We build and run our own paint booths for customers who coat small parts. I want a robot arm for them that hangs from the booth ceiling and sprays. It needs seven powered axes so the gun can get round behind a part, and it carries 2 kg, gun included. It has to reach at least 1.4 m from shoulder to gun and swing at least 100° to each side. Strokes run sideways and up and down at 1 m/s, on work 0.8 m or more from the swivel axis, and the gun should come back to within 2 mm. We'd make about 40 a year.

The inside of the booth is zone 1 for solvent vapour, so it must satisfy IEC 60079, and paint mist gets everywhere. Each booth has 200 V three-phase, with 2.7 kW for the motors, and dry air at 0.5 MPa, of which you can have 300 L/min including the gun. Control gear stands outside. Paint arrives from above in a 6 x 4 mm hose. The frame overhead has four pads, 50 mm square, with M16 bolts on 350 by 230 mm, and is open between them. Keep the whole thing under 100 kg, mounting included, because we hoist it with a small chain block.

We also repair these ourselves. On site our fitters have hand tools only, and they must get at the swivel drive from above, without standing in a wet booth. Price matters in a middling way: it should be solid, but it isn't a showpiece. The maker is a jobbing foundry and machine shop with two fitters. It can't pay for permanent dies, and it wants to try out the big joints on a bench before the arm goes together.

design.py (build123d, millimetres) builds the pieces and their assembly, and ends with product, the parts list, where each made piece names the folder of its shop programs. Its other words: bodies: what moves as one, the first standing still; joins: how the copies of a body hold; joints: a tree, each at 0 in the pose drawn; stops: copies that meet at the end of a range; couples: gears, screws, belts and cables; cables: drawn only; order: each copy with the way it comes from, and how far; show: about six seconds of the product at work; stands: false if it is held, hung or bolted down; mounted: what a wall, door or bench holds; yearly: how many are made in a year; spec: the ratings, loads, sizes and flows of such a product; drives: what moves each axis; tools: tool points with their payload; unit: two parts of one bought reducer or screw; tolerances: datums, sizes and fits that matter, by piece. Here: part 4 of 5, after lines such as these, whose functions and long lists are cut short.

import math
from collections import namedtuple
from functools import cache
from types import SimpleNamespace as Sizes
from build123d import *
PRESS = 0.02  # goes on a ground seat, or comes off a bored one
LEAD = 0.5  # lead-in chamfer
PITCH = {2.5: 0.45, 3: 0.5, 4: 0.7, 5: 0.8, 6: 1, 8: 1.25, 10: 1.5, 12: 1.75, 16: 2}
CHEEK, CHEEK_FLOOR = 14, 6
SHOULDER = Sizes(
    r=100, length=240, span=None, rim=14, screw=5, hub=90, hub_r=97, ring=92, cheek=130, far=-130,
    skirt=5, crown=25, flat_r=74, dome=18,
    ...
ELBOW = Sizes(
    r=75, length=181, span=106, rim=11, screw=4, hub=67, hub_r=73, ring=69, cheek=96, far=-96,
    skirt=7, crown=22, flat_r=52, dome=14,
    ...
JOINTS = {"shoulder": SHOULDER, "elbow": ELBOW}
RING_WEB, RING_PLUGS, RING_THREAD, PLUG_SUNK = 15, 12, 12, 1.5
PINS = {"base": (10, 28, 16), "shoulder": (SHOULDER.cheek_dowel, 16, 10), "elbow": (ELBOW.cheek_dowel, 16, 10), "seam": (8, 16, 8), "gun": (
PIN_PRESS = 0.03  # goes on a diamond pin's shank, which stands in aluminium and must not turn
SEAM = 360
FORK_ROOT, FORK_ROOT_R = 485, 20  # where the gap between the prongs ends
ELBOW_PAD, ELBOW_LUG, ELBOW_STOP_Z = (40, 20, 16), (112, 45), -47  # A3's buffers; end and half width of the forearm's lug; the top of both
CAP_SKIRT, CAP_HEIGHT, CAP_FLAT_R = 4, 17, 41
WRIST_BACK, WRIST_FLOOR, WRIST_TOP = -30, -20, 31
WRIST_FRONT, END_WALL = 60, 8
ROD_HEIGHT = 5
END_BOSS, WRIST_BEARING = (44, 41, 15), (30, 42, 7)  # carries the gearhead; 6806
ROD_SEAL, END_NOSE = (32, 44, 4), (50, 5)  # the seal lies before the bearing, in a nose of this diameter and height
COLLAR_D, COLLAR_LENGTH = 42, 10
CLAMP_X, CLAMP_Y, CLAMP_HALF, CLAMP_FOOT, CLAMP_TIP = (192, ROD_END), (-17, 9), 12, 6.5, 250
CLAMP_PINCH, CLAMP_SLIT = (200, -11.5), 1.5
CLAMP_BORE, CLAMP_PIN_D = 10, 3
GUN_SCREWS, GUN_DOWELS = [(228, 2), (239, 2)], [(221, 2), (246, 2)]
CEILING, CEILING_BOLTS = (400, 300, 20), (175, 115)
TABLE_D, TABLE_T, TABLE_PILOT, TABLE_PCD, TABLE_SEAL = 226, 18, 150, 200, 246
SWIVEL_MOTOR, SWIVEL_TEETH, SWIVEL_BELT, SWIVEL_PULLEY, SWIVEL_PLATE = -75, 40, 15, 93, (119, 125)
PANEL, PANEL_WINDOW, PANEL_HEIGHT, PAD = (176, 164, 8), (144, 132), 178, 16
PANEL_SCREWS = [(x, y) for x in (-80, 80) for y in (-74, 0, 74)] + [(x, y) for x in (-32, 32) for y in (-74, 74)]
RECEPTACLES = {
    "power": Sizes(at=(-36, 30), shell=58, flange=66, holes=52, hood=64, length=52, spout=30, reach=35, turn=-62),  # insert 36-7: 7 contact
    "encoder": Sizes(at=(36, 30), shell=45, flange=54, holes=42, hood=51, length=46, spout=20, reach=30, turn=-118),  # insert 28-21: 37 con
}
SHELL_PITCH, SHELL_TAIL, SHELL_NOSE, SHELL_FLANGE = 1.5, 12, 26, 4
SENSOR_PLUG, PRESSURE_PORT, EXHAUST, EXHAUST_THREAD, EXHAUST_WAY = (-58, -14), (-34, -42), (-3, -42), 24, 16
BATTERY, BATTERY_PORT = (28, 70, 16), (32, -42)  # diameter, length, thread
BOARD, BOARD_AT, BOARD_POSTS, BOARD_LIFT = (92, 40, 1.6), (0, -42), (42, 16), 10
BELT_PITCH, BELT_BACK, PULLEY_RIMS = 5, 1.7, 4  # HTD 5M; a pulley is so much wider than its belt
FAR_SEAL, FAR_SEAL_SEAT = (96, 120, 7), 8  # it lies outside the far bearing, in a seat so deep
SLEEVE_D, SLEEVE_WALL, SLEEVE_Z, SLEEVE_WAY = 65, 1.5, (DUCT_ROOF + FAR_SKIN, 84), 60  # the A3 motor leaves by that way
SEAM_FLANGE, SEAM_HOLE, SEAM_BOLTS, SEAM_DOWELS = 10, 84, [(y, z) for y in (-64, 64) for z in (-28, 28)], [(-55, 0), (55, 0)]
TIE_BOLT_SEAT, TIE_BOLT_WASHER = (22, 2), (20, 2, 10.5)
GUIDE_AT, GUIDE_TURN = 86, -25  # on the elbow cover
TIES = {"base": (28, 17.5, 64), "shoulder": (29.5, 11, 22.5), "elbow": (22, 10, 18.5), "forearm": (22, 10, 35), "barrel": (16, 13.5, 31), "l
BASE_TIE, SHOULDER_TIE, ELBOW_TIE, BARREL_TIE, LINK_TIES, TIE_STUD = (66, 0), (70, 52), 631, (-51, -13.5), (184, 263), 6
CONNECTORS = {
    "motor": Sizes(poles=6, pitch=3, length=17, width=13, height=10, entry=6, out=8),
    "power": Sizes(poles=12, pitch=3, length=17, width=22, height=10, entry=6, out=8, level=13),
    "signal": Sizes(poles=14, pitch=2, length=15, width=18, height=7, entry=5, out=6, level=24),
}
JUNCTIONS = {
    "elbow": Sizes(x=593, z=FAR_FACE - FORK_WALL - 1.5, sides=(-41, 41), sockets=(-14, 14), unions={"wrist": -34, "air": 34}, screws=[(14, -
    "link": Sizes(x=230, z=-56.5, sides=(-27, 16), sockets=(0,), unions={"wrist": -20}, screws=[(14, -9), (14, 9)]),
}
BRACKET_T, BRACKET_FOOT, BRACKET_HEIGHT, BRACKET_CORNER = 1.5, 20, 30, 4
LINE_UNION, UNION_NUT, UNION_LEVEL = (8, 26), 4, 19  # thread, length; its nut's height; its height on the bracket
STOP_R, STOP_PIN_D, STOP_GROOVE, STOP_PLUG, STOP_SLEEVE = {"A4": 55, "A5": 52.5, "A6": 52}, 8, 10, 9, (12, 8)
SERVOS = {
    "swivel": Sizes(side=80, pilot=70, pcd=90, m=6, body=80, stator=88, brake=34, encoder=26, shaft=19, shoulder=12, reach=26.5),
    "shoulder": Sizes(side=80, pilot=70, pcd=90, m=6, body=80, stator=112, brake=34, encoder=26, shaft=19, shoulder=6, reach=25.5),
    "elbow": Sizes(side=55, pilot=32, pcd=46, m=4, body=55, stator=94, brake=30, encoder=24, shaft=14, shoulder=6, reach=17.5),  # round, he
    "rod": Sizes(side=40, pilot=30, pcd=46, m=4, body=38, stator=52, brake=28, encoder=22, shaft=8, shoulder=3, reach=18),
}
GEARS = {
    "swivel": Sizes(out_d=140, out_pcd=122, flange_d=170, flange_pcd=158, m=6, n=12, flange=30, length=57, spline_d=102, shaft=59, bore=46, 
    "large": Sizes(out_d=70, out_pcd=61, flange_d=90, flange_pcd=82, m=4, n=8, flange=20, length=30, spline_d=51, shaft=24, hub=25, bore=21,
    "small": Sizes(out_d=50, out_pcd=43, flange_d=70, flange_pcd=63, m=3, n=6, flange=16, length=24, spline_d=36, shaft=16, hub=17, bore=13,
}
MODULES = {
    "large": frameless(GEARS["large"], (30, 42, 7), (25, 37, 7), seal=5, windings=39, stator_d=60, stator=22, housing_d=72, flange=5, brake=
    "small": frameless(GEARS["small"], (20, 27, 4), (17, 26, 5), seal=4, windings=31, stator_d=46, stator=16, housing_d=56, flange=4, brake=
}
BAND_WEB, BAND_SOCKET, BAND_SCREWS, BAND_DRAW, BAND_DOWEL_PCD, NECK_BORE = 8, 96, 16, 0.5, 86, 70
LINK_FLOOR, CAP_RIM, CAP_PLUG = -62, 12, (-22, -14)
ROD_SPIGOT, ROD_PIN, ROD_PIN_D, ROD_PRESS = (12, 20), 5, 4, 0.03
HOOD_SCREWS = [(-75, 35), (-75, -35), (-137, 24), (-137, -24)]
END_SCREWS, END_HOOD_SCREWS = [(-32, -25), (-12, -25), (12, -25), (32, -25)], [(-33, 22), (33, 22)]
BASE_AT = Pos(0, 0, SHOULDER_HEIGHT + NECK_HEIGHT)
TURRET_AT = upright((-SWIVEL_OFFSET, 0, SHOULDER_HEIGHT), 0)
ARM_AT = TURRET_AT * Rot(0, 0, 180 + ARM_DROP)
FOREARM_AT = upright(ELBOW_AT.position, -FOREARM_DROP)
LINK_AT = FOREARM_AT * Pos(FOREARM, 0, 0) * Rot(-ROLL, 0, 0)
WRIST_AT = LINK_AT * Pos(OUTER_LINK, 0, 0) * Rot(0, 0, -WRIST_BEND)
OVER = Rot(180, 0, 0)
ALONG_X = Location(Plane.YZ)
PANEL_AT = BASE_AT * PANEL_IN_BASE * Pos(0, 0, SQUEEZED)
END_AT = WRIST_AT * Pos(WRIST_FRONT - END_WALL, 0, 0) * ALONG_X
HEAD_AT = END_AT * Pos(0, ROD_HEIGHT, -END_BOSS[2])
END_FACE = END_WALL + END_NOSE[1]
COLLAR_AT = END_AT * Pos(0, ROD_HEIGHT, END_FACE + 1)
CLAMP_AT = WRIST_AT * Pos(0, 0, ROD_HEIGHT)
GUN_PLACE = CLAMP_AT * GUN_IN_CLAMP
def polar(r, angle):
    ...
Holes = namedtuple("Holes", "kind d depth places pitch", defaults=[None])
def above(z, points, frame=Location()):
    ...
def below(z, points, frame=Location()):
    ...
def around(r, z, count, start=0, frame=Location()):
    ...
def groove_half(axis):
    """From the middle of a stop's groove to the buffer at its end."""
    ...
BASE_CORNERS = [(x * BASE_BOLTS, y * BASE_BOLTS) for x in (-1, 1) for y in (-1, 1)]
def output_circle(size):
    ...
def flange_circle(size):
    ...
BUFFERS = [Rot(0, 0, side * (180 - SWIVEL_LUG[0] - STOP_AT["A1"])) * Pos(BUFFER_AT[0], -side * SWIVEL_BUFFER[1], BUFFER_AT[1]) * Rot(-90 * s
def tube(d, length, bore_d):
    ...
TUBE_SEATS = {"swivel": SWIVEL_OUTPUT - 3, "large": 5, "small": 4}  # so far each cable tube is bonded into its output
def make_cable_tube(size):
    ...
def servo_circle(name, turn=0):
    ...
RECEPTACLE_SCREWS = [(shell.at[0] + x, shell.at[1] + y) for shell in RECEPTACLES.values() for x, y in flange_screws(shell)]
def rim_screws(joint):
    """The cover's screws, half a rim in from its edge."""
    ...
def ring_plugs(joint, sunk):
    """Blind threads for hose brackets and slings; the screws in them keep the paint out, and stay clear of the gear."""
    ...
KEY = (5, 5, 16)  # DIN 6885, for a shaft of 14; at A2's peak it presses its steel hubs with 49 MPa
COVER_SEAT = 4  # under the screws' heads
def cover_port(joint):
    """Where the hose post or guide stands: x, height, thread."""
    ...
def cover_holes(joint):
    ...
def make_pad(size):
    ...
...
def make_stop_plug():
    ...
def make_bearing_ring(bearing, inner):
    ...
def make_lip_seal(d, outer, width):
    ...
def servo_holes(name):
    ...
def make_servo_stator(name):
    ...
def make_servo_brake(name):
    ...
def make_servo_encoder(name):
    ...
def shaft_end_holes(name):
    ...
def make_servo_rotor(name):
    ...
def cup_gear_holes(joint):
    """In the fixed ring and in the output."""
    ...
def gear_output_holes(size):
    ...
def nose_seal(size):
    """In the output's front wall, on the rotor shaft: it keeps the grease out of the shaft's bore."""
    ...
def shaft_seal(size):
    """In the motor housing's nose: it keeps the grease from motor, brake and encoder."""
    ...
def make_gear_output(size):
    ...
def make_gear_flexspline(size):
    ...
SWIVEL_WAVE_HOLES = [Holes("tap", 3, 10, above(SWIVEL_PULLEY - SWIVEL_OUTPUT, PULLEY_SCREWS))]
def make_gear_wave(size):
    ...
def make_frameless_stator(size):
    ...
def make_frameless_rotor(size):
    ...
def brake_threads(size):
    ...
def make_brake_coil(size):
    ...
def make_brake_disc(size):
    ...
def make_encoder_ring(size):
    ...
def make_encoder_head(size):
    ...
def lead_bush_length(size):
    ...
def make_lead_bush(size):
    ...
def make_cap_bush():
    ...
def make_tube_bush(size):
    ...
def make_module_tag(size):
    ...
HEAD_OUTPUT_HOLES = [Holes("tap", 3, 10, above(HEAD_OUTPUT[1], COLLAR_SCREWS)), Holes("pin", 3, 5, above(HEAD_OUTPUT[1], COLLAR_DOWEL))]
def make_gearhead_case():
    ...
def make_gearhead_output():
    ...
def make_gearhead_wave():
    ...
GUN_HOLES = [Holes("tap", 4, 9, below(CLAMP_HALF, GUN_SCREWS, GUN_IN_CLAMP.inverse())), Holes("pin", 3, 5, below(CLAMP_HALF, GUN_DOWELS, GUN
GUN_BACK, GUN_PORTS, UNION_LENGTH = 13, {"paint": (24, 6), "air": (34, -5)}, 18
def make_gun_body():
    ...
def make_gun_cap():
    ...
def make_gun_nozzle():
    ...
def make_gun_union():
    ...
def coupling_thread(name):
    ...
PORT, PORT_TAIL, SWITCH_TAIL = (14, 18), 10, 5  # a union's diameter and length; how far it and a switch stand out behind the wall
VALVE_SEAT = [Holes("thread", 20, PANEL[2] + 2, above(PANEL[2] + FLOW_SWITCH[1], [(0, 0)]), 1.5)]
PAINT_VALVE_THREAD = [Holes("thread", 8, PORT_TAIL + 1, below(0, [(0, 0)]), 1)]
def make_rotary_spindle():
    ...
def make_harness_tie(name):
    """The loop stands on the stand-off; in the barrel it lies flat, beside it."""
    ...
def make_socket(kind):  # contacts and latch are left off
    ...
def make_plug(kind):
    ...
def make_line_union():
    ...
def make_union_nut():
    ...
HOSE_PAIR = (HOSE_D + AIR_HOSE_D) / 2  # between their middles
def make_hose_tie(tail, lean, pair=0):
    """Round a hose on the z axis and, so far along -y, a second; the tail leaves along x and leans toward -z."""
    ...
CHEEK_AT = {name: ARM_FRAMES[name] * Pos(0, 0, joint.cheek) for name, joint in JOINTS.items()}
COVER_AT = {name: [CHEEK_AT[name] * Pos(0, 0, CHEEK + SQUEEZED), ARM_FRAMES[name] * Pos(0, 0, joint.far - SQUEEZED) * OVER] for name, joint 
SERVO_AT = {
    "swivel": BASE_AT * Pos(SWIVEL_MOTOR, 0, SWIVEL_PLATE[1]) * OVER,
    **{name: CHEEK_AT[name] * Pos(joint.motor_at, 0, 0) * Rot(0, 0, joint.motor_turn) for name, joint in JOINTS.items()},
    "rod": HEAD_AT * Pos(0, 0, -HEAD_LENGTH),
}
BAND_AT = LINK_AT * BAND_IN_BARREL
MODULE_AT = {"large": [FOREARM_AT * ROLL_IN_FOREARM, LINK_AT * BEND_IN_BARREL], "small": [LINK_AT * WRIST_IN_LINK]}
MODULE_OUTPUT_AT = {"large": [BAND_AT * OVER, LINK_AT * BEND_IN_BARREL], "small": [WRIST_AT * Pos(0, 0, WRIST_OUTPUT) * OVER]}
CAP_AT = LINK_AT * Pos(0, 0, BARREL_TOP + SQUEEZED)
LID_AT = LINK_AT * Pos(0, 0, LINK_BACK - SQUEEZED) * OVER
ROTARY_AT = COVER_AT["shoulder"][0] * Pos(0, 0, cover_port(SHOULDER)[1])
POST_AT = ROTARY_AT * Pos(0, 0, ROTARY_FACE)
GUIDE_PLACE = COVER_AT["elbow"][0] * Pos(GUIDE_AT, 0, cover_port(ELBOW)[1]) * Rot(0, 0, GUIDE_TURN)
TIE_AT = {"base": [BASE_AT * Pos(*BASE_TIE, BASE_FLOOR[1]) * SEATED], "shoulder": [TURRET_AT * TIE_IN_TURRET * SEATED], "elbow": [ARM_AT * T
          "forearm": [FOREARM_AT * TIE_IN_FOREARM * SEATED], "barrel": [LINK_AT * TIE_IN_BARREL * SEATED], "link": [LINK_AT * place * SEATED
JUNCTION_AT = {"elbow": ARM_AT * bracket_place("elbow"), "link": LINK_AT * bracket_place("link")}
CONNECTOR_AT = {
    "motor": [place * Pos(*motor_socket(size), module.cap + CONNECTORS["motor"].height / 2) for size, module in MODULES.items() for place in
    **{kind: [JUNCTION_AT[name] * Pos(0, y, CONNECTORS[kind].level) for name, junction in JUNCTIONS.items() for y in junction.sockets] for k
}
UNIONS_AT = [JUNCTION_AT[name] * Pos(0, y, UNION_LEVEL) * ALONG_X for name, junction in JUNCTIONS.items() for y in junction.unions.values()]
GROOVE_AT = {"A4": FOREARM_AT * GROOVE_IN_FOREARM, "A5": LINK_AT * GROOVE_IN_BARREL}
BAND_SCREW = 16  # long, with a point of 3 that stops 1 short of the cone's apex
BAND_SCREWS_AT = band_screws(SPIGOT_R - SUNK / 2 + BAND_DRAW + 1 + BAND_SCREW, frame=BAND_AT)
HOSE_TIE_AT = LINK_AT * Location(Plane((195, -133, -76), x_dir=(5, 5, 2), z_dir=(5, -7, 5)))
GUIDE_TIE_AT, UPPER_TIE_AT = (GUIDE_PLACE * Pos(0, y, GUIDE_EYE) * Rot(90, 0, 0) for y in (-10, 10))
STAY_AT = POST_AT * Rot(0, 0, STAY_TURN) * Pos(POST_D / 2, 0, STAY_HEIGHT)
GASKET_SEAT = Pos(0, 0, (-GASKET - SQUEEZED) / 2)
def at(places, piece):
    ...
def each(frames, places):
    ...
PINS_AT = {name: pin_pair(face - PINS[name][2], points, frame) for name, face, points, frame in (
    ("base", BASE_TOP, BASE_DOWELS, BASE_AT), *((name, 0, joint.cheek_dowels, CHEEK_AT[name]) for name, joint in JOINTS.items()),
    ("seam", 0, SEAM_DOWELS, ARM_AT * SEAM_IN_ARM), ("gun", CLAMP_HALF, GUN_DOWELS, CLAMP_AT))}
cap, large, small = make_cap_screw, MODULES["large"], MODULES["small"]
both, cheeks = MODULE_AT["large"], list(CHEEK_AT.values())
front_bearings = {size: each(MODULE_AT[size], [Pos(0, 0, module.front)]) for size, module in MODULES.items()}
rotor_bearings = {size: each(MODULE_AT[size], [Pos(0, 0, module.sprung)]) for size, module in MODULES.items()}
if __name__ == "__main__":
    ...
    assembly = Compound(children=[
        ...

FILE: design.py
        ROTARY_AT * make_rotary_spindle(),  # Paint swivel spindle-1
        HOSE_TIE_AT * make_hose_tie(42, 70, HOSE_PAIR),  # Hose tie-1
        GUIDE_TIE_AT * make_hose_tie(42, -40),  # Guide tie-1
        UPPER_TIE_AT * make_hose_tie(42, 55),  # Upper guide tie-1
        STAY_AT * Pos(-STAY_THREAD, 0, 0) * make_hose_stay(),  # Hose stay-1
        STAY_AT * ALONG_X * make_thin_nut(),  # Stay nut-1
        GUIDE_PLACE * make_hose_guide(),  # Hose guide-1
        GUIDE_PLACE * GUIDE_HOLES[0].places[0] * OVER * tube(*GUIDE_BUSH),  # Guide bush-1
        COVER_AT["shoulder"][1] * Pos(0, 0, cover_port(SHOULDER)[1]) * make_button_screw(10, 10),  # Shoulder cover plug-1
        COVER_AT["elbow"][1] * Pos(GUIDE_AT, 0, cover_port(ELBOW)[1]) * make_button_screw(6, 8),  # Elbow cover plug-1
        ARM_AT * make_arm_root(),  # Upper arm root-1
        ARM_AT * make_arm_fork(),  # Upper arm fork-1
        *at(above(FORK_ROOT - SEAM, SEAM_BOLTS, ARM_AT * SEAM_IN_ARM), cap(10, 140)),  # Tie bolt
        *at(above(FORK_ROOT - SEAM - TIE_BOLT_SEAT[1], SEAM_BOLTS, ARM_AT * SEAM_IN_ARM), tube(*TIE_BOLT_WASHER)),  # Tie bolt washer
        *at(each([ARM_AT], PADS_IN_ARM), make_pad(ELBOW_PAD)),  # Elbow pad
        PINS_AT["seam"][0] * make_dowel(*PINS["seam"][:2]),  # Seam dowel-1
        PINS_AT["seam"][1] * make_diamond_pin(*PINS["seam"]),  # Seam diamond pin-1
        ARM_AT * SLEEVE_IN_ARM * Pos(0, 0, SLEEVE_Z[0]) * make_motor_sleeve(),  # Motor sleeve-1
        FOREARM_AT * make_forearm(),  # Forearm-1
        *at(both, make_motor_housing("large")),  # Large motor housing
        *at(both, make_shield("large")),  # Large end shield
        *at(each(both, below(large.shield, lead_ways("large"))), make_lead_bush("large")),  # Large lead bush
        *at(both, make_rotor_shaft("large")),  # Large rotor shaft
        *at(both, make_frameless_stator("large")),  # Large stator
        *at(both, make_frameless_rotor("large")),  # Large rotor
        *at(front_bearings["large"], make_bearing_ring(large.front_bearing, True)),  # Large front bearing inner
        *at(front_bearings["large"], make_bearing_ring(large.front_bearing, False)),  # Large front bearing outer
        *at(rotor_bearings["large"], make_bearing_ring(large.bearing, True)),  # Large bearing inner
        *at(rotor_bearings["large"], make_bearing_ring(large.bearing, False)),  # Large bearing outer
        *at(each(both, [Pos(0, 0, large.sprung + large.bearing[2])]), make_wave_washer(large.bearing)),  # Large wave washer
        *at(both, make_brake_coil("large")),  # Large brake coil
        *at(both, make_brake_disc("large")),  # Large brake disc
        *at(each(both, above(large.brim, brake_circle("large"))), cap(3, 25)),  # Large brake screw
        *at(both, make_end_cap("large")),  # Large end cap
        *at(each(both, above(large.brim, module_earth("large"))), make_module_tag("large")),  # Large earth tag
        *at(each(both, above(large.brim + 0.5, module_earth("large"))), cap(3, 25)),  # Large earth screw
        *at(each(both, [Pos(0, 0, large.cap)]), make_tube_bush("large")),  # Large tube bush
        *at(each(both, [Pos(0, 0, large.sealed) * OVER]), make_lip_seal(*shaft_seal("large"))),  # Large shaft seal
        *at(each(MODULE_OUTPUT_AT["large"], [Pos(0, 0, 1)]), make_lip_seal(*nose_seal("large"))),  # Large nose seal
        *at(both, make_encoder_ring("large")),  # Large encoder ring
        *at(both, make_encoder_head("large")),  # Large encoder head
        *at(both, make_gear_flexspline("large")),  # Large flexspline
        *at(MODULE_OUTPUT_AT["large"], make_gear_output("large")),  # Large circular spline
        *at(both, make_gear_wave("large")),  # Large wave generator
        *at(each(both, below(GEARS["large"].flange, flange_circle("large"))), cap(4, 25)),  # Large gear screw
        *at(each(MODULE_OUTPUT_AT["large"], below(-BAND_WEB, output_circle("large"))), cap(4, 16)),  # Large output screw
        *at(each(both, [Pos(0, 0, 11)]), make_lip_seal(GEARS["large"].out_d, GEARS["large"].flange_d, 5)),  # Large seal
        *at(each(MODULE_OUTPUT_AT["large"], [Pos(0, 0, -TUBE_SEATS["large"])]), make_cable_tube("large")),  # Large cable tube
        *at(MODULE_AT["small"], make_motor_housing("small")),  # Small motor housing
        *at(MODULE_AT["small"], make_shield("small")),  # Small end shield
        *at(each(MODULE_AT["small"], below(small.shield, lead_ways("small"))), make_lead_bush("small")),  # Small lead bush
        *at(MODULE_AT["small"], make_rotor_shaft("small")),  # Small rotor shaft
        *at(MODULE_AT["small"], make_frameless_stator("small")),  # Small stator
        *at(MODULE_AT["small"], make_frameless_rotor("small")),  # Small rotor
        *at(front_bearings["small"], make_bearing_ring(small.front_bearing, True)),  # Small front bearing inner
        *at(front_bearings["small"], make_bearing_ring(small.front_bearing, False)),  # Small front bearing outer
        *at(rotor_bearings["small"], make_bearing_ring(small.bearing, True)),  # Small bearing inner
        *at(rotor_bearings["small"], make_bearing_ring(small.bearing, False)),  # Small bearing outer
        *at(each(MODULE_AT["small"], [Pos(0, 0, small.sprung + small.bearing[2])]), make_wave_washer(small.bearing)),  # Small wave washer
        *at(MODULE_AT["small"], make_brake_coil("small")),  # Small brake coil
        *at(MODULE_AT["small"], make_brake_disc("small")),  # Small brake disc
        *at(each(MODULE_AT["small"], above(small.brim, brake_circle("small"))), cap(2.5, 20)),  # Small brake screw
        *at(MODULE_AT["small"], make_end_cap("small")),  # Small end cap
        *at(each(MODULE_AT["small"], above(small.brim, module_earth("small"))), make_module_tag("small")),  # Small earth tag
        *at(each(MODULE_AT["small"], above(small.brim + 0.5, module_earth("small"))), cap(2.5, 20)),  # Small earth screw
        *at(each(MODULE_AT["small"], [Pos(0, 0, small.cap)]), make_tube_bush("small")),  # Small tube bush
        *at(each(MODULE_AT["small"], [Pos(0, 0, small.sealed) * OVER]), make_lip_seal(*shaft_seal("small"))),  # Small shaft seal
        *at(each(MODULE_OUTPUT_AT["small"], [Pos(0, 0, 1)]), make_lip_seal(*nose_seal("small"))),  # Small nose seal
        *at(MODULE_AT["small"], make_encoder_ring("small")),  # Small encoder ring
        *at(MODULE_AT["small"], make_encoder_head("small")),  # Small encoder head
        *at(MODULE_AT["small"], make_gear_flexspline("small")),  # Small flexspline
        *at(MODULE_OUTPUT_AT["small"], make_gear_output("small")),  # Small circular spline
        *at(MODULE_AT["small"], make_gear_wave("small")),  # Small wave generator
        *at(each(MODULE_AT["small"], below(GEARS["small"].flange, flange_circle("small"))), cap(3, 20)),  # Small gear screw
        *at(above(WRIST_SEAT, output_circle("small"), WRIST_AT), cap(3, 10)),  # Small output screw
        *at(each(MODULE_AT["small"], [Pos(0, 0, 8)]), make_lip_seal(GEARS["small"].out_d, GEARS["small"].flange_d, 5)),  # Small seal
        *at(each(MODULE_OUTPUT_AT["small"], [Pos(0, 0, -TUBE_SEATS["small"])]), make_cable_tube("small")),  # Small cable tube
        *at([place for size, module in MODULES.items() for place in each(MODULE_AT[size], above(module.board + 1.6, encoder_circle(size)))], cap(2.5, 12)),  # Encoder screw
        *at([place * Pos(module.way, 0, module.cap) for size, module in MODULES.items() for place in MODULE_AT[size]], make_cap_bush()),  # Cap bush
        *at(CONNECTOR_AT["motor"], make_socket("motor")),  # Motor socket
        *at(CONNECTOR_AT["motor"], make_plug("motor")),  # Motor plug
        *at(TIE_AT["base"], make_harness_tie("base")),  # Base cable tie
        *at(TIE_AT["shoulder"], make_harness_tie("shoulder")),  # Shoulder cable tie
        *at(TIE_AT["elbow"], make_harness_tie("elbow")),  # Elbow cable tie
        *at(TIE_AT["link"], make_harness_tie("link")),  # Link cable tie
        *at(TIE_AT["forearm"], make_harness_tie("forearm")),  # Forearm cable tie
        *at(TIE_AT["barrel"], make_harness_tie("barrel")),  # Barrel cable tie
        JUNCTION_AT["elbow"] * make_bracket("elbow"),  # Elbow bracket-1
        JUNCTION_AT["link"] * make_bracket("link"),  # Link bracket-1
        *at([place for name, junction in JUNCTIONS.items() for place in above(BRACKET_T, junction.screws, JUNCTION_AT[name])], cap(4, 8)),  # Bracket screw
        *at(CONNECTOR_AT["power"], make_socket("power")),  # Power socket
        *at(CONNECTOR_AT["power"], make_plug("power")),  # Power plug
        *at(CONNECTOR_AT["signal"], make_socket("signal")),  # Signal socket
        *at(CONNECTOR_AT["signal"], make_plug("signal")),  # Signal plug
        *at(UNIONS_AT, make_line_union()),  # Line union
        *at(each(UNIONS_AT, [Pos(0, 0, -BRACKET_T / 2) * OVER]), make_union_nut()),  # Line union nut
        BAND_AT * make_band(),  # Band-1
        *at(BAND_SCREWS_AT, make_set_screw(8, BAND_SCREW, 3)),  # Band screw
        *at(above(2, BAND_DOWELS, BAND_AT), make_dowel(5, 12)),  # Band dowel
        *at([BAND_AT * ROLL_PIN * Pos(0, 0, -14), LINK_AT * BEND_PIN * Pos(0, 0, -13)], make_dowel(STOP_PIN_D + PRESS, 24)),  # Stop pin
        *at([frame * Pos(*polar(STOP_R[axis], side * groove_half(axis)), -STOP_GROOVE) for axis, frame in GROOVE_AT.items() for side in (1, -1)], make_stop_plug()),  # Stop buffer
        WRIST_AT * WRIST_PIN * Pos(0, 0, -10) * make_dowel(STOP_PIN_D, 20),  # Wrist stop pin-1
        WRIST_AT * WRIST_PIN * Pos(0, 0, 1) * tube(*STOP_SLEEVE, STOP_PIN_D - 0.2),  # Stop sleeve-1
        LINK_AT * make_third_joint_housing(),  # Third joint housing-1
        CAP_AT * make_third_cap(),  # Third cap-1
        CAP_AT * GASKET_SEAT * make_gasket("cap"),  # Cap gasket-1
        *at(above(COVER_SEAT, CAP_SCREWS, CAP_AT), cap(4, 12)),  # Cap screw
        CAP_AT * Pos(*CAP_PLUG, CAP_HEIGHT) * make_button_screw(4, 4),  # Test plug-1
        LINK_AT * make_outer_link(),  # Outer link-1
        LID_AT * make_link_lid(),  # Link lid-1
        LID_AT * GASKET_SEAT * make_gasket("lid"),  # Lid gasket-1
        *at(above(COVER_SEAT, LID_SCREWS, LID_AT), cap(4, 12)),  # Lid screw
        WRIST_AT * make_wrist_plate(),  # Wrist plate-1
        END_AT * make_wrist_end(),  # Wrist end-1
        *at(above(END_WALL - 4, END_SCREWS + END_HOOD_SCREWS, END_AT), cap(4, 12)),  # Wrist end screw
        WRIST_AT * make_wrist_hood(),  # Wrist hood-1
        *at(below(WRIST_BACK + 4.5, HOOD_SCREWS, WRIST_AT), cap(4, 12)),  # Hood screw
        HEAD_AT * make_gearhead_case(),  # Rod gearhead case-1
        HEAD_AT * make_gearhead_output(),  # Rod gearhead output-1
        HEAD_AT * make_gearhead_wave(),  # Rod wave generator-1
        END_AT * Pos(0, ROD_HEIGHT, END_WALL - WRIST_BEARING[2]) * make_bearing_ring(WRIST_BEARING, True),  # Wrist bearing inner-1
        END_AT * Pos(0, ROD_HEIGHT, END_WALL - WRIST_BEARING[2]) * make_bearing_ring(WRIST_BEARING, False),  # Wrist bearing outer-1
        END_AT * Pos(0, ROD_HEIGHT, END_FACE - LEAD) * OVER * make_lip_seal(*ROD_SEAL),  # Rod seal-1
        SERVO_AT["rod"] * make_servo_stator("rod"),  # Rod stator-1
        SERVO_AT["rod"] * make_servo_rotor("rod"),  # Rod rotor-1
        SERVO_AT["rod"] * make_servo_brake("rod"),  # Rod brake-1
        SERVO_AT["rod"] * make_servo_encoder("rod"),  # Rod encoder-1
        *at(below(-SERVOS["rod"].side / 8, servo_circle("rod"), SERVO_AT["rod"]), cap(4, 50)),  # Gearhead screw
        COLLAR_AT * make_collar(),  # Collar-1
        *at(above(COLLAR_LENGTH - 4, COLLAR_SCREWS, COLLAR_AT), cap(3, 30)),  # Collar screw
        *at(above(COLLAR_FOOT - 5, COLLAR_DOWEL, COLLAR_AT), make_dowel(3, 10)),  # Collar dowel
        COLLAR_AT * Pos(0, 0, COLLAR_LENGTH) * make_rod(),  # Rod-1
        *at(around(-20, COLLAR_LENGTH - ROD_PIN, 1, 0, COLLAR_AT), make_spring_pin(ROD_PIN_D, 40)),  # Rod pin
        CLAMP_AT * make_gun_clamp(),  # Gun clamp-1
        *at(below(-CLAMP_HALF, [CLAMP_PINCH], CLAMP_AT), cap(4, 20)),  # Pinch screw
        *at(below(CLAMP_FOOT, GUN_SCREWS, CLAMP_AT), cap(4, 12)),  # Gun screw
        PINS_AT["gun"][0] * make_dowel(*PINS["gun"][:2]),  # Gun dowel-1
        PINS_AT["gun"][1] * make_diamond_pin(*PINS["gun"]),  # Gun diamond pin-1
        CLAMP_AT * Pos(CLAMP_PINCH[0], 0, -11) * make_dowel(CLAMP_PIN_D, 22),  # Clamp pin-1
        GUN_PLACE * make_gun_body(),  # Gun body-1
        GUN_PLACE * Pos(-16, 0, 0) * ALONG_X * OVER * make_gun_cap(),  # Gun air cap-1
        GUN_PLACE * Pos(-37, 0, 0) * ALONG_X * OVER * make_gun_nozzle(),  # Gun nozzle-1
        *at(above(GUN_BACK, GUN_PORTS.values(), GUN_PLACE * ALONG_X), make_gun_union()),  # Gun union
    ])


# ================================================================ product
GREY, PURPLE, VIOLET = "#d3d6d2 paint", "#7462b0 paint", "#5f3a92 paint"
CAST, BAR = "aluminium A356", "aluminium 6061-T6"  # the foundry also heat treats the castings to T6 and seals their pores


def made(material, finish, *names, **more):
    return {name: {"folder": name.lower().replace(" ", "_"), "material": material, "finish": finish, **more} for name in names}


def standard(size, *names, finish="blackened steel"):
    return {name: {"bought": size, "finish": finish} for name in names}


def threads(holes):
    return [{"male": False, "d": row.d, "pitch": row.pitch or PITCH[row.d], "from": list(place.position), "to": list((place * Pos(0, 0, -row.depth)).position)}
            for row in holes if row.kind in ("tap", "thread") for place in row.places]


def male(d, pitch, z0, z1):
    return [{"male": True, "d": d, "pitch": pitch, "from": [0, 0, z0], "to": [0, 0, z1]}]


def bought(what, grams, finish="steel", material="steel", tapped=()):
    return {"bought": what, "grams": grams, "finish": finish, "material": material, **({"threads": tapped} if tapped else {})}


BACKUP_INPUT = "intrinsically safe backup input (Ex ia, Ci 10 uF)"


def servo_pieces(name, what, grams):
    title, what = name.title(), f"AC servo motor {what} 200 V 3000 rpm with 24 V brake, absolute encoder with {BACKUP_INPUT} and thermal protector (a thermistor that the encoder reads), short keyed shaft"
    return {
        f"{title} stator": bought(what, round(0.55 * grams), "black paint", "aluminium", threads(servo_holes(name))),
        f"{title} rotor": bought(what, round(0.22 * grams), tapped=threads(shaft_end_holes(name))),
        f"{title} brake": bought(what, round(0.2 * grams), "dark grey paint"),
        f"{title} encoder": bought(what, round(0.03 * grams), "#b02a22 plastic", "PBT-GF30"),
    }


def cup_gear_pieces(name, what, grams):
    title, (ring, output) = name.title(), cup_gear_holes(JOINTS[name])
    return {
        f"{title} circular spline": bought(what, round(0.55 * grams), tapped=threads(ring)),
        f"{title} flexspline": bought(what, round(0.3 * grams), tapped=threads(output)),
        f"{title} wave generator": bought(what, round(0.15 * grams), "brass"),
    }


def gear_pieces(size, what, grams):
    title = size.title()
    return {
        f"{title} flexspline": bought(what, round(0.33 * grams)),
        f"{title} circular spline": bought(what, round(0.53 * grams), tapped=threads(gear_output_holes(size))),
        f"{title} wave generator": bought(what, round(0.14 * grams), "brass", tapped=threads(SWIVEL_WAVE_HOLES if size == "swivel" else [])),
    }

def module_pieces(size, watts, motor_grams, brake_torque, brake_grams, front_bearing, front_grams, bearing, bearing_grams):
    title, d, m, way = size.title(), MODULES[size].housing_d, MODULES[size].m, GEARS[size].tube[0]
    front_races, races = ("ball bearing {}-2RS {} x {} x {}".format(number, *sizes) for number, sizes in ((front_bearing, MODULES[size].front_bearing), (bearing, MODULES[size].bearing)))
    motor, brake, encoder = f"frameless servo motor {watts} W 200 V 3000 rpm with thermal protector (thermistor)", f"spring-applied brake {brake_torque} N m 24 V", f"absolute ring encoder {brake_pilots(size)[1]:g} mm 5 V with thermistor input and {BACKUP_INPUT}"
    return {
        **made(BAR, "aluminium", f"{title} motor housing", f"{title} end shield", f"{title} end cap"), **made("steel C45", "steel", f"{title} rotor shaft"),
        f"{title} stator": bought(motor, round(0.72 * motor_grams), "copper"), f"{title} rotor": bought(motor, round(0.28 * motor_grams), "dark grey paint"),
        f"{title} brake coil": bought(brake, round(0.88 * brake_grams), "blackened steel", tapped=threads(brake_threads(size))), f"{title} brake disc": bought(brake, round(0.12 * brake_grams)),
        f"{title} encoder ring": bought(encoder, 10), f"{title} encoder head": bought(encoder, 12, "green plastic", "FR4"),
        f"{title} wave washer": {**bought(f"wave washer for a {bearing} bearing, 0.3 thick, 2 high when free, 20 N fitted", round(d / 100 - 0.2, 1), material="spring steel"), "flexible": True},
        f"{title} front bearing inner": bought(front_races, round(0.35 * front_grams)), f"{title} front bearing outer": bought(front_races, round(0.65 * front_grams)),
        f"{title} lead bush": bought(f"insulating bush 5 x 4 x {lead_bush_length(size):g}", 0.06, "white plastic", "PA6"),
        f"{title} bearing inner": bought(races, round(0.35 * bearing_grams)), f"{title} bearing outer": bought(races, round(0.65 * bearing_grams)),
        f"{title} shaft seal": seal(*shaft_seal(size)), f"{title} nose seal": seal(*nose_seal(size)),
        f"{title} tube bush": bought(f"flanged plain bush {way} x {way + 3}, cut to 3.5 long", round(way / 40, 1), "#c9c39a plastic", "acetal (POM)"),
        f"{title} earth tag": bought(f"toothed ring terminal M{m}", round(m * m / 130, 2), "copper", "copper"),
    }


def seal(d, outer, width):
    return bought(f"rotary lip seal {d} x {outer} x {width}, machined to size", round(outer * width / 30), "#4a3226 rubber", "rubber FKM")


def pulley(teeth, bore_d, belt_width, grams, metal="aluminium"):
    return bought(f"toothed pulley {teeth} teeth 5 mm pitch for a {belt_width} mm belt, bore {bore_d}", grams, metal, metal)


def belt(teeth, centres, width):
    length = 2 * centres + teeth * BELT_PITCH
    return bought(f"toothed belt {length} long 5 mm pitch {width} wide, high torque grade, antistatic to ISO 9563", round(length * width / 250), "black rubber", "rubber CR")


def connector_pieces(kind, rating, grams):
    size = CONNECTORS[kind]
    what = f"keyed latching wire-to-wire connector, 2 x {size.poles // 2} crimp contacts at {size.pitch} mm pitch, {rating}"
    return {f"{kind.title()} {half}": bought(what, grams, "dark grey plastic", "PA6") for half in ("socket", "plug")}


def receptacle_pieces(name, receptacle, plug, contacts, receptacle_grams, plug_grams):
    shell = RECEPTACLES[name]
    return {
        receptacle: bought(f"keyed feed-through receptacle for zone 1 (Ex d), shell {shell.shell}, flange {shell.flange} square, {contacts}, IP67, locked by a screw", receptacle_grams, "nickel", "aluminium",
                           male(shell.shell, SHELL_PITCH, 0, -SHELL_TAIL)),
        plug: bought(f"keyed angled plug with coupling ring M{shell.shell} x {SHELL_PITCH} and cable clamp, {contacts}", plug_grams, "nickel", "aluminium", threads(coupling_thread(name))),
    }


GUN = "automatic air spray gun, 1.0 mm nozzle, 50 L/min, with one port for paint and one for the atomising air, which also opens the needle"
PAINT_SWIVEL = "right-angle rotary union for paint and thinner, 20 bar, on ball bearings with PTFE seals; stud M10, spindle M6, cap nut for a hose 6 x 4"
GEARHEAD = "strain wave gearbox size 11 50:1 with paired output bearings"
PIECES = {
    **made(CAST, GREY, "Base housing", "Shoulder housing", "Upper arm root", "Upper arm fork", "Forearm", "Third joint housing", "Outer link", "Link lid"),
    **made(CAST, PURPLE, "Shoulder cover", "Third cap", "Wrist hood"),
    **made(CAST, PURPLE, "Elbow cover", threads=threads(cover_holes(ELBOW))),
    **made(BAR, GREY, "Shoulder cheek", "Elbow cheek", "Wrist plate", "Wrist end", "Connector plate"),
    **made(BAR, VIOLET, "Shoulder ring", "Elbow ring", "Band", "Motor sleeve"),
    **made(BAR, "#55564f anodised", "Turntable", "Trunnion"),  # hard anodised, for the seals that run on them
    **made(BAR, "aluminium", "Motor spacer", "Motor plate", "Swivel stop", "Swivel lug"),
    **made(BAR, "#26282a paint", "Gun clamp"), **made(BAR, "#26282a anodised", "Collar"),
    **made(BAR, "#26282a paint", "Hose guide", threads=male(6, 1, -2, -9)),
    **made("aluminium 5052-H32", "aluminium", "Elbow bracket", "Link bracket"),
    **made("mild steel S235", "#2d3836 paint", "Ceiling plate"),
    **made(BAR, "#2d3836 paint", "Hatch"),
    **made("steel C45", "steel", "Input shaft", "Bearing spacer"),
    **made("rubber NBR", "#b9bcb8 rubber", "Shoulder pad", "Elbow pad"),
    **made("stainless steel 303", "stainless steel", "Hose post", threads=threads(POST_HOLES)),
    **made("stainless steel 420", "stainless steel", "Rod"),
    **made("PA6", "white plastic", "Swivel cable tube", "Large cable tube", "Small cable tube"),
    **made("stainless steel 304", "stainless steel", "Hose stay", threads=[{"male": True, "d": STAY_D, "pitch": PITCH[STAY_D], "from": [0, 0, 0], "to": [STAY_THREADED, 0, 0]}]),
    **made("rubber FKM", "#b9bcb8 rubber", "Connector gasket", "Hatch gasket", "Shoulder gasket", "Elbow gasket", "Cap gasket", "Lid gasket"),
    **made("FR4", "green", "Backup board"),
    **servo_pieces("swivel", "750 W", 3100), **servo_pieces("shoulder", "1 kW", 3800), **servo_pieces("elbow", "400 W", 1600), **servo_pieces("rod", "50 W", 530),
    **gear_pieces("swivel", "strain wave reducer size 40 160:1, hollow shaft, high torque, crossed roller bearing, light", 4400),
    **cup_gear_pieces("shoulder", "strain wave reducer size 40 160:1, cup, high torque, crossed roller bearing, light", 3500),
    **cup_gear_pieces("elbow", "strain wave reducer size 25 120:1, cup, high torque, crossed roller bearing", 1500),
    **gear_pieces("large", "strain wave reducer size 20 100:1, hollow, high torque, crossed roller bearing", 810),
    **gear_pieces("small", "strain wave reducer size 14 50:1, hollow, high torque, crossed roller bearing", 410),
    **module_pieces("large", 200, 300, 1, 220, 6806, 25, 6805, 22), **module_pieces("small", 100, 140, 0.4, 120, 6704, 6, 6803, 8),
    "Rod gearhead case": bought(GEARHEAD, 95, "aluminium", "aluminium"),
    "Rod gearhead output": bought(GEARHEAD, 60, tapped=threads(HEAD_OUTPUT_HOLES)),
    "Rod wave generator": bought(GEARHEAD, 25, "brass"),
    "Input bearing inner": bought("ball bearing 6904-2RS 20 x 37 x 9", 13), "Input bearing outer": bought("ball bearing 6904-2RS 20 x 37 x 9", 24),
    "Far bearing inner": bought("ball bearing 6818-2RS 90 x 115 x 13", 105), "Far bearing outer": bought("ball bearing 6818-2RS 90 x 115 x 13", 175),
    "Wrist bearing inner": bought("ball bearing 6806-2RS 30 x 42 x 7", 9), "Wrist bearing outer": bought("ball bearing 6806-2RS 30 x 42 x 7", 16),
    "Swivel seal": seal(TABLE_D, TABLE_SEAL, 8), "Shoulder seal": seal(SHOULDER.body_d, SHOULDER.seal_d, 8), "Elbow seal": seal(ELBOW.body_d, ELBOW.seal_d, 8),
    "Large seal": seal(70, 90, 5), "Small seal": seal(50, 70, 5), "Rod seal": seal(*ROD_SEAL), "Far seal": seal(*FAR_SEAL),
    "Base O-ring": {"bought": "ORING 262x3", "material": "rubber FKM"},
    "Swivel gear pulley": pulley(SWIVEL_TEETH, 45, SWIVEL_BELT, 80), "Swivel motor pulley": pulley(SWIVEL_TEETH, 19, SWIVEL_BELT, 135),
    "Shoulder gear pulley": pulley(SHOULDER.teeth, 14, SHOULDER.belt, 400, "steel"), "Shoulder motor pulley": pulley(SHOULDER.teeth, 19, SHOULDER.belt, 130),
    "Elbow gear pulley": pulley(ELBOW.teeth, 14, ELBOW.belt, 28), "Elbow pulley": pulley(ELBOW.teeth, 14, ELBOW.belt, 22),
    "Swivel belt": belt(SWIVEL_TEETH, -SWIVEL_MOTOR, SWIVEL_BELT), "Shoulder belt": belt(SHOULDER.teeth, SHOULDER.motor_at, SHOULDER.belt), "Elbow belt": belt(ELBOW.teeth, ELBOW.motor_at, ELBOW.belt),
    "Key": bought("parallel key DIN 6885 A {} x {} x {}".format(*KEY), 3), "End washer 18": bought("shaft end washer 5.3 x 18 x 1.6", 3), "End washer 24": bought("shaft end washer 5.3 x 24 x 1.6", 5),
    **receptacle_pieces("power", "Receptacle", "Harness plug", "500 V, 7 crimp contacts of 23 A and 40 of 13 A", 260, 240),
    **receptacle_pieces("encoder", "Encoder receptacle", "Encoder harness plug", "37 crimp contacts for signals", 160, 140),
    "Battery unit": bought("certified battery unit Ex ia IIB T4, M16 x 1.5, with a lithium cell ER14505 3.6 V and its protection: a potted diode and 100 ohm limiter (Uo 3.9 V, Io 39 mA, Co 100 uF)",
                           70, "#3f8fd0 plastic", "PBT-GF30", male(BATTERY[2], 1.5, PANEL[2], 0)),
    "Sensor receptacle": bought("receptacle M12 x 1, 4 contacts, for intrinsically safe circuits", 18, "#3f8fd0 plastic", "brass", male(12, 1, PANEL[2], 0)),
    **connector_pieces("motor", "600 V 5 A", 1.8), **connector_pieces("power", "600 V 5 A", 3.4), **connector_pieces("signal", "100 V 1 A", 1.6),
    "Line union": bought("push-in bulkhead union M8 x 1 for air tubes of 3 to 4", 8, "nickel", "brass", male(LINE_UNION[0], 1, 0, -LINE_UNION[1] / 2)),
    "Line union nut": bought("lock nut M8 x 1, 10 across flats", 1.2, "nickel", "brass", threads([Holes("thread", LINE_UNION[0], UNION_NUT, above(UNION_NUT, [(0, 0)]), 1)])),
    "Swivel buffer": bought("polyurethane buffer 30 x 30 with stud M8", 35, "#c9a23a rubber", "TPU", male(8, PITCH[8], 0, -10)),
    "Stop buffer": bought("polyurethane buffer 10 x 9", 0.8, "#c9a23a rubber", "TPU"), "Stop sleeve": bought("polyurethane sleeve 8 x 12 x 8", 0.6, "#b9bcb8 rubber", "TPU"),
    **{f"{name.title()} zero plug": bought(f"sealing plug for a hole of {joint.zero_d}", round(joint.zero_d / 10, 1), "#4a3226 rubber", "rubber FKM") for name, joint in JOINTS.items()},
    "Earth stud": bought("through-panel earth terminal M6", 14, "brass", "brass", male(6, 1, PANEL[2], 0)),
    "Earth tag": bought("toothed ring terminal M5", 0.5, "copper", "copper"),
    "Gear cap": bought("sealing cap 26 x 6.5", 3, "#4a3226 rubber", "rubber FKM"),
    "Guide bush": bought("plain bush 7 x 9 x 14", 0.4, "black plastic", "PA6"),
    "Bulkhead union": bought("bulkhead union M10 x 1", 20, "nickel", "stainless steel 316", male(10, 1, PANEL[2], 0)),
    "Paint union": bought("bulkhead union M10 x 1, long, for a hose 6 x 4, with a stud M8 x 1 at its upper end", 26, "stainless steel", "stainless steel 316", male(10, 1, CEILING[2], 0) + male(8, 1, 0, -PORT_TAIL)),
    "Paint valve": bought("hose-break valve for paint and thinner, adjustable tripping flow, M8 x 1 inside, with cap nut for a hose 6 x 4", 60, "stainless steel", "stainless steel 316", threads(PAINT_VALVE_THREAD)),
    "Hose nipple": bought("hose union M8 x 1 with cap nut, for a hose 6 x 4", 6, "blackened steel", "stainless steel 316", male(NIPPLE[0], 1, 0, -NIPPLE[1])),
    "Paint swivel body": bought(PAINT_SWIVEL, 32, "blackened steel", "stainless steel 316", male(10, PITCH[10], 0, -9)),
    "Paint swivel spindle": bought(PAINT_SWIVEL, 8, "stainless steel", "stainless steel 316", male(ROTARY_THREAD[0], PITCH[ROTARY_THREAD[0]], ROTARY_FACE, ROTARY_FACE + ROTARY_THREAD[1])),
    "Purge nozzle": bought("push-in bulkhead nozzle M6 for a tube of 3", 3, "nickel", "brass", male(6, 1, CHEEK_FLOOR, 0)),
    "Exhaust valve": bought("purge relief valve 5 mbar with spark arrester M20 x 1.5", 90, "brass", "brass", male(VALVE_SEAT[0].d, 1.5, PANEL[2], 0)),
    "Flow switch": bought("purge flow switch 160 L/min M24 x 1.5, intrinsically safe (Ex ia)", 150, "brass", "brass", male(EXHAUST_THREAD, 1.5, PANEL[2], 0) + threads(VALVE_SEAT)),
    "Pressure switch": bought("purge pressure switch 0.8 mbar M10 x 1, intrinsically safe (Ex ia)", 50, "black plastic", "brass", male(10, 1, PANEL[2], 0)),
    "Board standoff": bought("hexagon standoff M3 x 10 male-female", 2, "brass", "brass", male(3, 0.5, 0, 4.5) + threads([Holes("tap", 3, 6, below(-BOARD_LIFT, [(0, 0)]))])),
    **{f"{name.title()} cable tie": bought(f"cable tie 4.8 wide on a stand-off M4 x {middle - height / 2:.0f}", round(middle / 8), "white plastic", "PA6", male(4, PITCH[4], 0, -TIE_STUD))
       for name, (_, height, middle) in TIES.items()},
    "Cap bush": bought("flanged insulating bush 5 x 4 x 3.5", 0.04, "white plastic", "PA6"),
    **{name: bought("cable tie 2.5 x 75", 0.2, "white plastic", "PA6") for name in ("Hose tie", "Upper guide tie")}, "Guide tie": bought("cable tie 2.5 x 75, black", 0.2, "black plastic", "PA6"),
    "Gun body": bought(GUN, 260, "#35362f paint", "aluminium", threads(GUN_HOLES)), "Gun air cap": bought(GUN, 45, "chrome", "aluminium"),
    "Gun nozzle": bought(GUN, 12, "#1f9ad0 paint", "aluminium"), "Gun union": bought(GUN, 10, "chrome", "stainless steel 316"),
    **standard("ISO4762 M16x35", "Base bolt"), **standard("ISO4762 M10x140", "Tie bolt", finish="zinc steel"), **standard("ISO4762 M10x25", "Shoulder hub screw"),
    **standard("ISO4762 M10x50", "Stop screw"), **standard("ISO4762 M10x35", "Lug screw"), **standard("ISO4762 M4x50", "Gearhead screw"),
    **standard("ISO7089 M10", "Shoulder hub washer", "Tie bolt washer", finish="steel"), **standard("ISO4035 M5", "Stay nut", finish="stainless steel"),
    **standard("ISO4762 M8x55", "Motor plate screw"), **standard("ISO4762 M8x35", "Shoulder gear screw"), **standard("ISO4762 M8x25", "Turntable screw", "Elbow hub screw"), **standard("ISO4762 M8x20", "Cheek screw"),
    **standard("ISO4762 M6x40", "Swivel gear screw"), **standard("ISO4762 M5x30", "Elbow gear screw"), **standard("ISO4762 M6x25", "Swivel output screw"),
    **standard("ISO4762 M6x16", "Swivel motor screw", "Shoulder motor screw"),
    **standard("ISO4762 M5x16", "Connector plate screw", "Trunnion screw", "Shoulder cover screw"), **standard("ISO4762 M5x12", "Hatch screw", "Earth screw"),
    **standard("ISO4762 M4x25", "Large gear screw"), **standard("ISO4762 M4x20", "Pinch screw"), **standard("ISO4762 M4x16", "Large output screw"), **standard("ISO4762 M4x8", "Bracket screw"),
    **standard("ISO4762 M4x12", "Elbow cover screw", "Cap screw", "Lid screw", "Wrist end screw", "Hood screw", "Elbow motor screw", "Gun screw", "Receptacle screw", finish="stainless steel"),
    **standard("ISO4762 M3x25", "Swivel pulley screw", "Large brake screw"), **standard("ISO4762 M3x25", "Large earth screw", finish="zinc steel"), **standard("ISO4762 M3x20", "Small gear screw"), **standard("ISO4762 M3x30", "Collar screw", finish="stainless steel"),
    **standard("ISO4762 M3x10", "Small output screw"), **standard("ISO4762 M3x6", "Board screw"),
    **standard("ISO4762 M2.5x20", "Small brake screw"), **standard("ISO4762 M2.5x20", "Small earth screw", finish="zinc steel"), **standard("ISO4762 M2.5x12", "Encoder screw"),
    **standard("ISO7380 M5x12", "End screw"), **standard("ISO7380 M10x10", "Shoulder cover plug"), **standard("ISO7380 M6x8", "Elbow cover plug"), **standard("ISO7380 M4x4", "Test plug", finish="stainless steel"),
    **standard("ISO4026 M8x8", "Ring screw"), "Band screw": bought("set screw with cone point ISO 4027 M8 x 16", 4.5, "blackened steel", tapped=male(8, PITCH[8], 0, 3 - BAND_SCREW)),
    **standard("ISO2338 10x28", "Base dowel", finish="steel"), **standard("ISO2338 8x24", "Turntable dowel", finish="steel"), **standard("ISO2338 8x16", "Shoulder dowel", "Seam dowel", finish="steel"),
    **standard("ISO2338 8x20", "Wrist stop pin", finish="steel"), **standard("ISO2338 6x16", "Elbow dowel", finish="steel"), **standard("ISO2338 5x12", "Band dowel", finish="steel"),
    **standard("ISO2338 3x22", "Clamp pin", finish="stainless steel"), **standard("ISO2338 3x10", "Collar dowel", "Gun dowel", finish="stainless steel"),
    **{f"{name.title()} diamond pin": bought(f"diamond locating pin {d} x {length}, press-fit shank ground to {d + PIN_PRESS:g}, relieved over {length - seat}", round(d * d * length / 200, 1), "stainless steel", "stainless steel 420")
       for name, (d, length, seat) in PINS.items()},
    "Stop pin": bought("hardened and ground dowel pin 8 p6 x 24, otherwise to ISO 8734", 9.4, "steel", "bearing steel 100Cr6"),
    "Rod pin": bought("slotted spring pin ISO 8752 4 x 40", 2.5, "stainless steel", "stainless spring steel 301"),
}


def one(*names, k=1):
    return [f"{name}-{k}" for name in names]


def some(name, count, k=1):
    """The k-th batch of so many copies."""
    return [f"{name}-{i + 1}" for i in range(count * (k - 1), count * k)]


def pins(title):
    return one(f"{title} dowel", f"{title} diamond pin")


def toward(frame, x=0, y=0, z=0):
    return [round(c, 6) for c in ((frame * Pos(x, y, z)).position - frame.position).normalized()]


def point(frame, x=0, y=0, z=0):
    return [round(c, 3) for c in (frame * Pos(x, y, z)).position]


def put(copies, frame=None, side=1, travel=60):
    """A step of assembly: the copies come along the frame's z, from that side."""
    return {"put": copies, **({"from": toward(frame, z=side), "travel": travel} if frame else {})}


def group(name, steps, frame, side, travel):
    return [{"group": name, "steps": steps}, put([f"@{name}"], frame, side, travel)]


def plug_in(kind, k):
    """A plug comes down before its socket, and is pushed home."""
    frame = CONNECTOR_AT[kind][k - 1]
    return put(one(f"{kind.title()} plug", k=k), frame * ALONG_X, -1, CONNECTORS[kind].entry + 2)


def wound(name):
    return {"put": one(name), "in_place": "wound"}


def servo(name):
    return one(*(f"{name} {part}" for part in ("stator", "rotor", "brake", "encoder")))


def gear(name, k=1):
    return one(*(f"{name} {part}" for part in ("flexspline", "circular spline", "wave generator")), k=k)


def bearing(name, k):
    return one(f"{name} bearing inner", f"{name} bearing outer", k=k)


def cassette_steps(name, k):
    """Ring, gear, cheek, motor and belt of the shoulder (k = 1) or the elbow (k = 2)."""
    title, joint, frame = name.title(), JOINTS[name], CHEEK_AT[name]
    pulleys = one("Shoulder gear pulley", "Shoulder motor pulley") if k == 1 else one("Elbow gear pulley", "Elbow pulley")
    return [
        put(one(f"{title} ring")), put(bearing("Input", 2 * k - 1), frame, -1), put(one("Bearing spacer", k=k), frame), put(bearing("Input", 2 * k), frame),
        *group(f"{name} input", [put(one("Input shaft", k=k)), put(some("Key", 2, k), frame * ALONG_X)], frame, -1, 80),
        put(gear(title), frame, -1, 90), put(one("End washer 18", k=2 * k - 1), frame, -1), put(one("End screw", k=2 * k - 1), frame, -1, 80), put(one("Gear cap", k=k), frame, -1),
        put(one(f"{title} cheek"), frame), put(some(f"{title} gear screw", joint.flange_n) + one("Purge nozzle", k=k), frame),
        *[put([screw], frame * place, 1, 40) for screw, place in zip(some("Ring screw", RING_PLUGS, k), ring_plugs(joint, 0))],
        put(servo(title), frame, -1), put(some(f"{title} motor screw", 4), frame), put(pulleys, frame), wound(f"{title} belt"),
        put([f"End washer 18-{2 * k}", "End washer 24-2" if k == 1 else "End washer 18-5"], frame), put([f"End screw-{2 * k}", "End screw-7" if k == 1 else "End screw-5"], frame),
    ]


def fork_steps(name, k, link_steps, cheek_screws, *in_hub):
    """The link is bolted to the cassette, both slide into the fork, and the trunnion closes the far side."""
    title, frame = name.title(), CHEEK_AT[name]
    link = [*link_steps, put(bearing("Far", k), frame, -1), put(one("Far seal", k=k), frame, -1), put(one(f"{title} seal"), frame)]
    fasteners = ("washer", "screw") if JOINTS[name].out_washer else ("screw",)
    return [
        put(pins(title), frame),
        *group(f"{name} joint", [*cassette_steps(name, k), *group(f"{name} link", link, frame, -1, 260), *(put(some(f"{title} hub {part}", 8), frame, -1, 200) for part in fasteners), *in_hub], frame, 1, 300),
        put(cheek_screws, frame), put(one("Trunnion", k=k), frame, -1, 80), put(some("Trunnion screw", 6, k) + one(f"{title} zero plug"), frame, -1),
    ]


def cover_steps(name):
    title, count = name.title(), len(rim_screws(JOINTS[name]))
    return [put(copies, frame) for k, frame in enumerate(COVER_AT[name], 1) for copies in (one(f"{title} gasket", k=k), one(f"{title} cover", k=k), some(f"{title} cover screw", count, k))]


def module_steps(size, k, encoder):
    """No press load passes the balls: a sleeve backs the front bearing's inner ring as the shaft goes in, the shaft stands on its nose for the rear bearing,
    and on its bare rear face for the wave generator. Brake, encoder and cap follow."""
    title, frame = size.title(), MODULE_AT[size][k - 1]
    copy = lambda *parts: one(*(f"{title} {part}" for part in parts), k=k)
    steps = [
        put(copy("motor housing")), put(bearing(f"{title} front", k), frame), put(copy("stator"), frame),
        *group(f"{size} rotor {k}", [put(copy("rotor shaft")), put(copy("rotor"), frame)], frame, 1, 100),
        put(bearing(title, k), frame), put(copy("shaft seal"), frame, -1), put(copy("wave washer"), frame), put(copy("end shield"), frame), put(some(f"{title} lead bush", 2, k), frame),
        put(gear(title, k), frame, -1), put(copy("nose seal"), frame, -1),
        put(copy("brake coil", "brake disc"), frame), put(copy("encoder ring", "encoder head"), frame),
        *group(f"{size} end cap {k}", [put(copy("end cap")), put(copy("tube bush") + one("Motor socket", "Cap bush", k=encoder), frame)], frame, 1, 60),
        put(some(f"{title} brake screw", 4, k) + copy("earth tag"), frame), put(copy("earth screw") + some("Encoder screw", 2, encoder), frame),
        *[plug_in("motor", 1)] * (encoder == 1),
    ]
    return [*group(f"{size} module {k}", steps, frame, -1, 130), put(some(f"{title} gear screw", GEARS[size].n, k), frame, -1, 80), put(copy("seal"), frame, -1),
            *[plug_in("motor", encoder)] * (encoder > 1)]


def output_steps(link, size, k, *stop):
    """The link takes its cable tube and the pieces of its stop, and is screwed to the gear."""
    title, frame = size.title(), MODULE_AT[size][k - 1]
    steps = [put(one(link)), put(one(f"{title} cable tube", k=k), frame), *(put(copies, frame) for copies in stop)]
    return [*group(link.lower(), steps, frame, -1, 130), put(some(f"{title} output screw", GEARS[size].n, k), frame, -1)]


JUNCTION_COPIES = {"elbow": (1, 2), "link": (3,)}


def junction_copies(name, *parts):
    return [f"{part}-{k}" for part in parts for k in JUNCTION_COPIES[name]]


def junction_steps(name, k):
    """Sockets and unions go into the bracket, the bracket into the link, and the plugs into the sockets."""
    frame = JUNCTION_AT[name]
    steps = [put(one(f"{name.title()} bracket")), put(junction_copies(name, "Power socket", "Signal socket", "Line union"), frame * ALONG_X), put(junction_copies(name, "Line union nut"), frame * ALONG_X, -1)]
    return [*group(f"{name} junction", steps, frame, 1, 60), put(some("Bracket screw", 2, k), frame), *(plug_in(kind, i) for kind in ("power", "signal") for i in JUNCTION_COPIES[name])]


def junction_body(name, k):
    return [*one(f"{name.title()} bracket"), *some("Bracket screw", 2, k), *junction_copies(name, "Power socket", "Power plug", "Signal socket", "Signal plug", "Line union", "Line union nut")]


def each_along(name, frames, travel=40):
    """Every copy comes along the z of its own place."""
    return [put(one(name, k=k), frame, 1, travel) for k, frame in enumerate(frames, 1)]


SEAM_AT = ARM_AT * SEAM_IN_ARM
ORDER = [
    put(one("Base housing")), put(gear("Swivel"), BASE_AT, -1, 120), put(some("Swivel gear screw", 12), BASE_AT, -1, 120),
    *group("swivel stop", [put(one("Swivel stop")), *each_along("Swivel buffer", each([BASE_AT], BUFFERS))], BASE_AT, -1, 100), put(some("Stop screw", 2), BASE_AT, -1, 100),
    *group("turntable", [put(one("Turntable")), put(one("Swivel cable tube", "Turntable dowel", "Swivel lug"), BASE_AT), put(some("Lug screw", 2), BASE_AT)], BASE_AT, -1, 150),
    put(some("Swivel output screw", 12), BASE_AT, -1), put(one("Swivel seal"), BASE_AT, -1),
    put(one("Shoulder housing"), BASE_AT, -1), put(some("Turntable screw", 8), BASE_AT, 1, 320), *each_along("Shoulder pad", each([TURRET_AT], PADS_IN_TURRET)),
    put(one("Swivel gear pulley"), BASE_AT, 1, 220), put(some("Swivel pulley screw", 4), BASE_AT, 1, 220), put(some("Motor spacer", 4), BASE_AT, 1, 220),
    *group("swivel motor", [
        put(servo("Swivel")), put(one("Motor plate"), BASE_AT, -1), put(some("Swivel motor screw", 4), BASE_AT, -1), put(one("Swivel motor pulley"), BASE_AT, -1),
        put(one("End washer 24"), BASE_AT, -1), put(one("End screw", k=6), BASE_AT, -1)], BASE_AT, 1, 220),
    wound("Swivel belt"), put(some("Motor plate screw", 4), BASE_AT, 1, 240), put(one("Base cable tie", "Earth tag"), BASE_AT, 1, 240), put(one("Earth screw"), BASE_AT, 1, 240),
    put(one("Connector gasket"), PANEL_AT),
    *group("connector plate", [
        put(one("Connector plate")), put(some("Bulkhead union", 4) + one("Receptacle", "Encoder receptacle", "Sensor receptacle", "Flow switch", "Pressure switch", "Battery unit", "Earth stud"), PANEL_AT),
        put(one("Exhaust valve") + some("Receptacle screw", len(RECEPTACLE_SCREWS)), PANEL_AT),
        put(some("Board standoff", 4), PANEL_AT, -1), put(one("Backup board"), PANEL_AT, -1), put(some("Board screw", 4), PANEL_AT, -1),
        put(one("Harness plug", "Encoder harness plug"), PANEL_AT, -1)], PANEL_AT, 1, 80),
    put(some("Connector plate screw", len(PANEL_SCREWS)), PANEL_AT),
    *fork_steps("shoulder", 1, [
        put(one("Upper arm root")), put(pins("Seam"), SEAM_AT), put(one("Upper arm fork"), SEAM_AT), put(some("Tie bolt washer", 4), SEAM_AT, 1, 450), put(some("Tie bolt", 4), SEAM_AT, 1, 450),
        put(one("Motor sleeve"), ARM_AT, 1, 200), *each_along("Elbow pad", each([ARM_AT], PADS_IN_ARM))], some("Cheek screw", 6)),
    *fork_steps("elbow", 2, [put(one("Forearm"))], some("Cheek screw", 10)[6:], put(one("Forearm cable tie"), FOREARM_AT, -1, 120)),
    *module_steps("large", 1, 1), put(some("Stop buffer", 2), BAND_AT), *output_steps("Band", "large", 1, one("Stop pin")), put(some("Band dowel", 2), BAND_AT),
    put(one("Third joint housing"), BAND_AT), *each_along("Band screw", BAND_SCREWS_AT), put(one("Barrel cable tie"), LINK_AT),
    *module_steps("large", 2, 2), put(some("Stop buffer", 2, 2), LINK_AT, -1), *output_steps("Outer link", "large", 2, one("Stop pin", k=2)),
    *module_steps("small", 1, 3), *output_steps("Wrist plate", "small", 1, one("Wrist stop pin"), one("Stop sleeve")),
    *group("rod drive", [
        put(one("Wrist end")), put(one("Rod gearhead case", "Rod gearhead output", "Rod wave generator"), END_AT, -1), put(servo("Rod"), END_AT, -1), put(some("Gearhead screw", 4), END_AT, -1, 160),
        put(one("Rod seal"), END_AT), put(bearing("Wrist", 1), END_AT)], END_AT, 1, 190),
    put(some("Wrist end screw", 4), END_AT), put(one("Wrist hood"), WRIST_AT, 1, 70), put(some("Hood screw", 4), WRIST_AT, -1, 30), put(some("Wrist end screw", 2, 3), END_AT),
    put(one("Shoulder cable tie", "Elbow cable tie"), ARM_AT, -1), *junction_steps("elbow", 1),
    put(some("Link cable tie", 2), LID_AT), *junction_steps("link", 2),
    put(one("Lid gasket"), LID_AT), *group("lid", [put(one("Link lid")), put(one("Bulkhead union", k=5), LID_AT)], LID_AT, 1, 60), put(some("Lid screw", len(LID_SCREWS)), LID_AT),
    put(one("Cap gasket"), CAP_AT), put(one("Third cap"), CAP_AT), put(some("Cap screw", 4) + one("Test plug"), CAP_AT),
    *cover_steps("elbow"), *cover_steps("shoulder"),
    put(one("Shoulder cover plug", "Elbow cover plug"), ARM_AT, -1), put(one("Paint swivel body", "Paint swivel spindle", "Hose guide"), ARM_AT), put(one("Guide bush"), GUIDE_PLACE * GUIDE_HOLES[0].places[0], 1, 20),
    put(one("Hose post"), POST_AT), put(one("Hose nipple"), POST_AT * POST_PORT, 1, 20),
    *group("stay", [put(one("Hose stay")), put(one("Stay nut"), STAY_AT * ALONG_X, -1, 20)], STAY_AT * ALONG_X, 1, 20),
    *group("rod", [put(one("Collar")), put(one("Rod"), COLLAR_AT), put(one("Rod pin"), COLLAR_AT * ALONG_X), put(one("Collar dowel"), COLLAR_AT, -1)], COLLAR_AT, 1, 40),
    put(some("Collar screw", 4), COLLAR_AT, 1, 160),
    *group("gun", [put(one("Gun clamp")), put(pins("Gun"), CLAMP_AT), put(one("Gun body", "Gun air cap", "Gun nozzle") + some("Gun union", 2), CLAMP_AT), put(some("Gun screw", 2), CLAMP_AT, -1)],
           COLLAR_AT, 1, 40),
    put(one("Clamp pin", "Pinch screw"), CLAMP_AT, -1), {"put": one("Hose tie", "Guide tie", "Upper guide tie"), "in_place": "tied"},
    put(one("Base O-ring") + pins("Base"), BASE_AT), *group("ceiling", [put(one("Ceiling plate")), put(one("Paint union"), BASE_AT, -1), put(one("Paint valve"), BASE_AT)], BASE_AT, 1, 60),
    *[{"put": one("Base bolt", k=k), "path": [[0, 0, -50], [0, y, 0]]} for k, (_, y) in enumerate(BASE_CORNERS, 1)],
    put(one("Hatch gasket"), BASE_AT), put(one("Hatch"), BASE_AT), put(some("Hatch screw", 8), BASE_AT),
]


def servo_case(name):
    return one(f"{name} stator", f"{name} brake", f"{name} encoder")


def cassette_fixed(name, k):
    title, joint = name.title(), JOINTS[name]
    return [
        *one(*(f"{title} {part}" for part in ("cheek", "ring", "circular spline", "belt", "cover plug", "zero plug"))), *servo_case(title), *some(f"{title} motor screw", 4), *pins(title),
        *some("Ring screw", RING_PLUGS, k), *some(f"{title} pad", 2), *some(f"{title} gear screw", joint.flange_n), *some("Input bearing outer", 2, k), *one("Trunnion", "Far bearing inner", "Purge nozzle", k=k),
        *some("Trunnion screw", 6, k), *some(f"{title} cover", 2), *some(f"{title} gasket", 2), *some(f"{title} cover screw", 2 * len(rim_screws(joint)))]


def cassette_output(name, k):
    return [*one(f"{name} flexspline", f"{name} seal"), *one("Far bearing outer", "Far seal", "Gear cap", k=k), *some(f"{name} hub screw", 8)]


def cassette_input(name, k):
    return [*one("Input shaft", "Bearing spacer", k=k), *one(f"{name} wave generator"), *(copy for part in ("Input bearing inner", "Key", "End washer 18", "End screw") for copy in some(part, 2, k))]
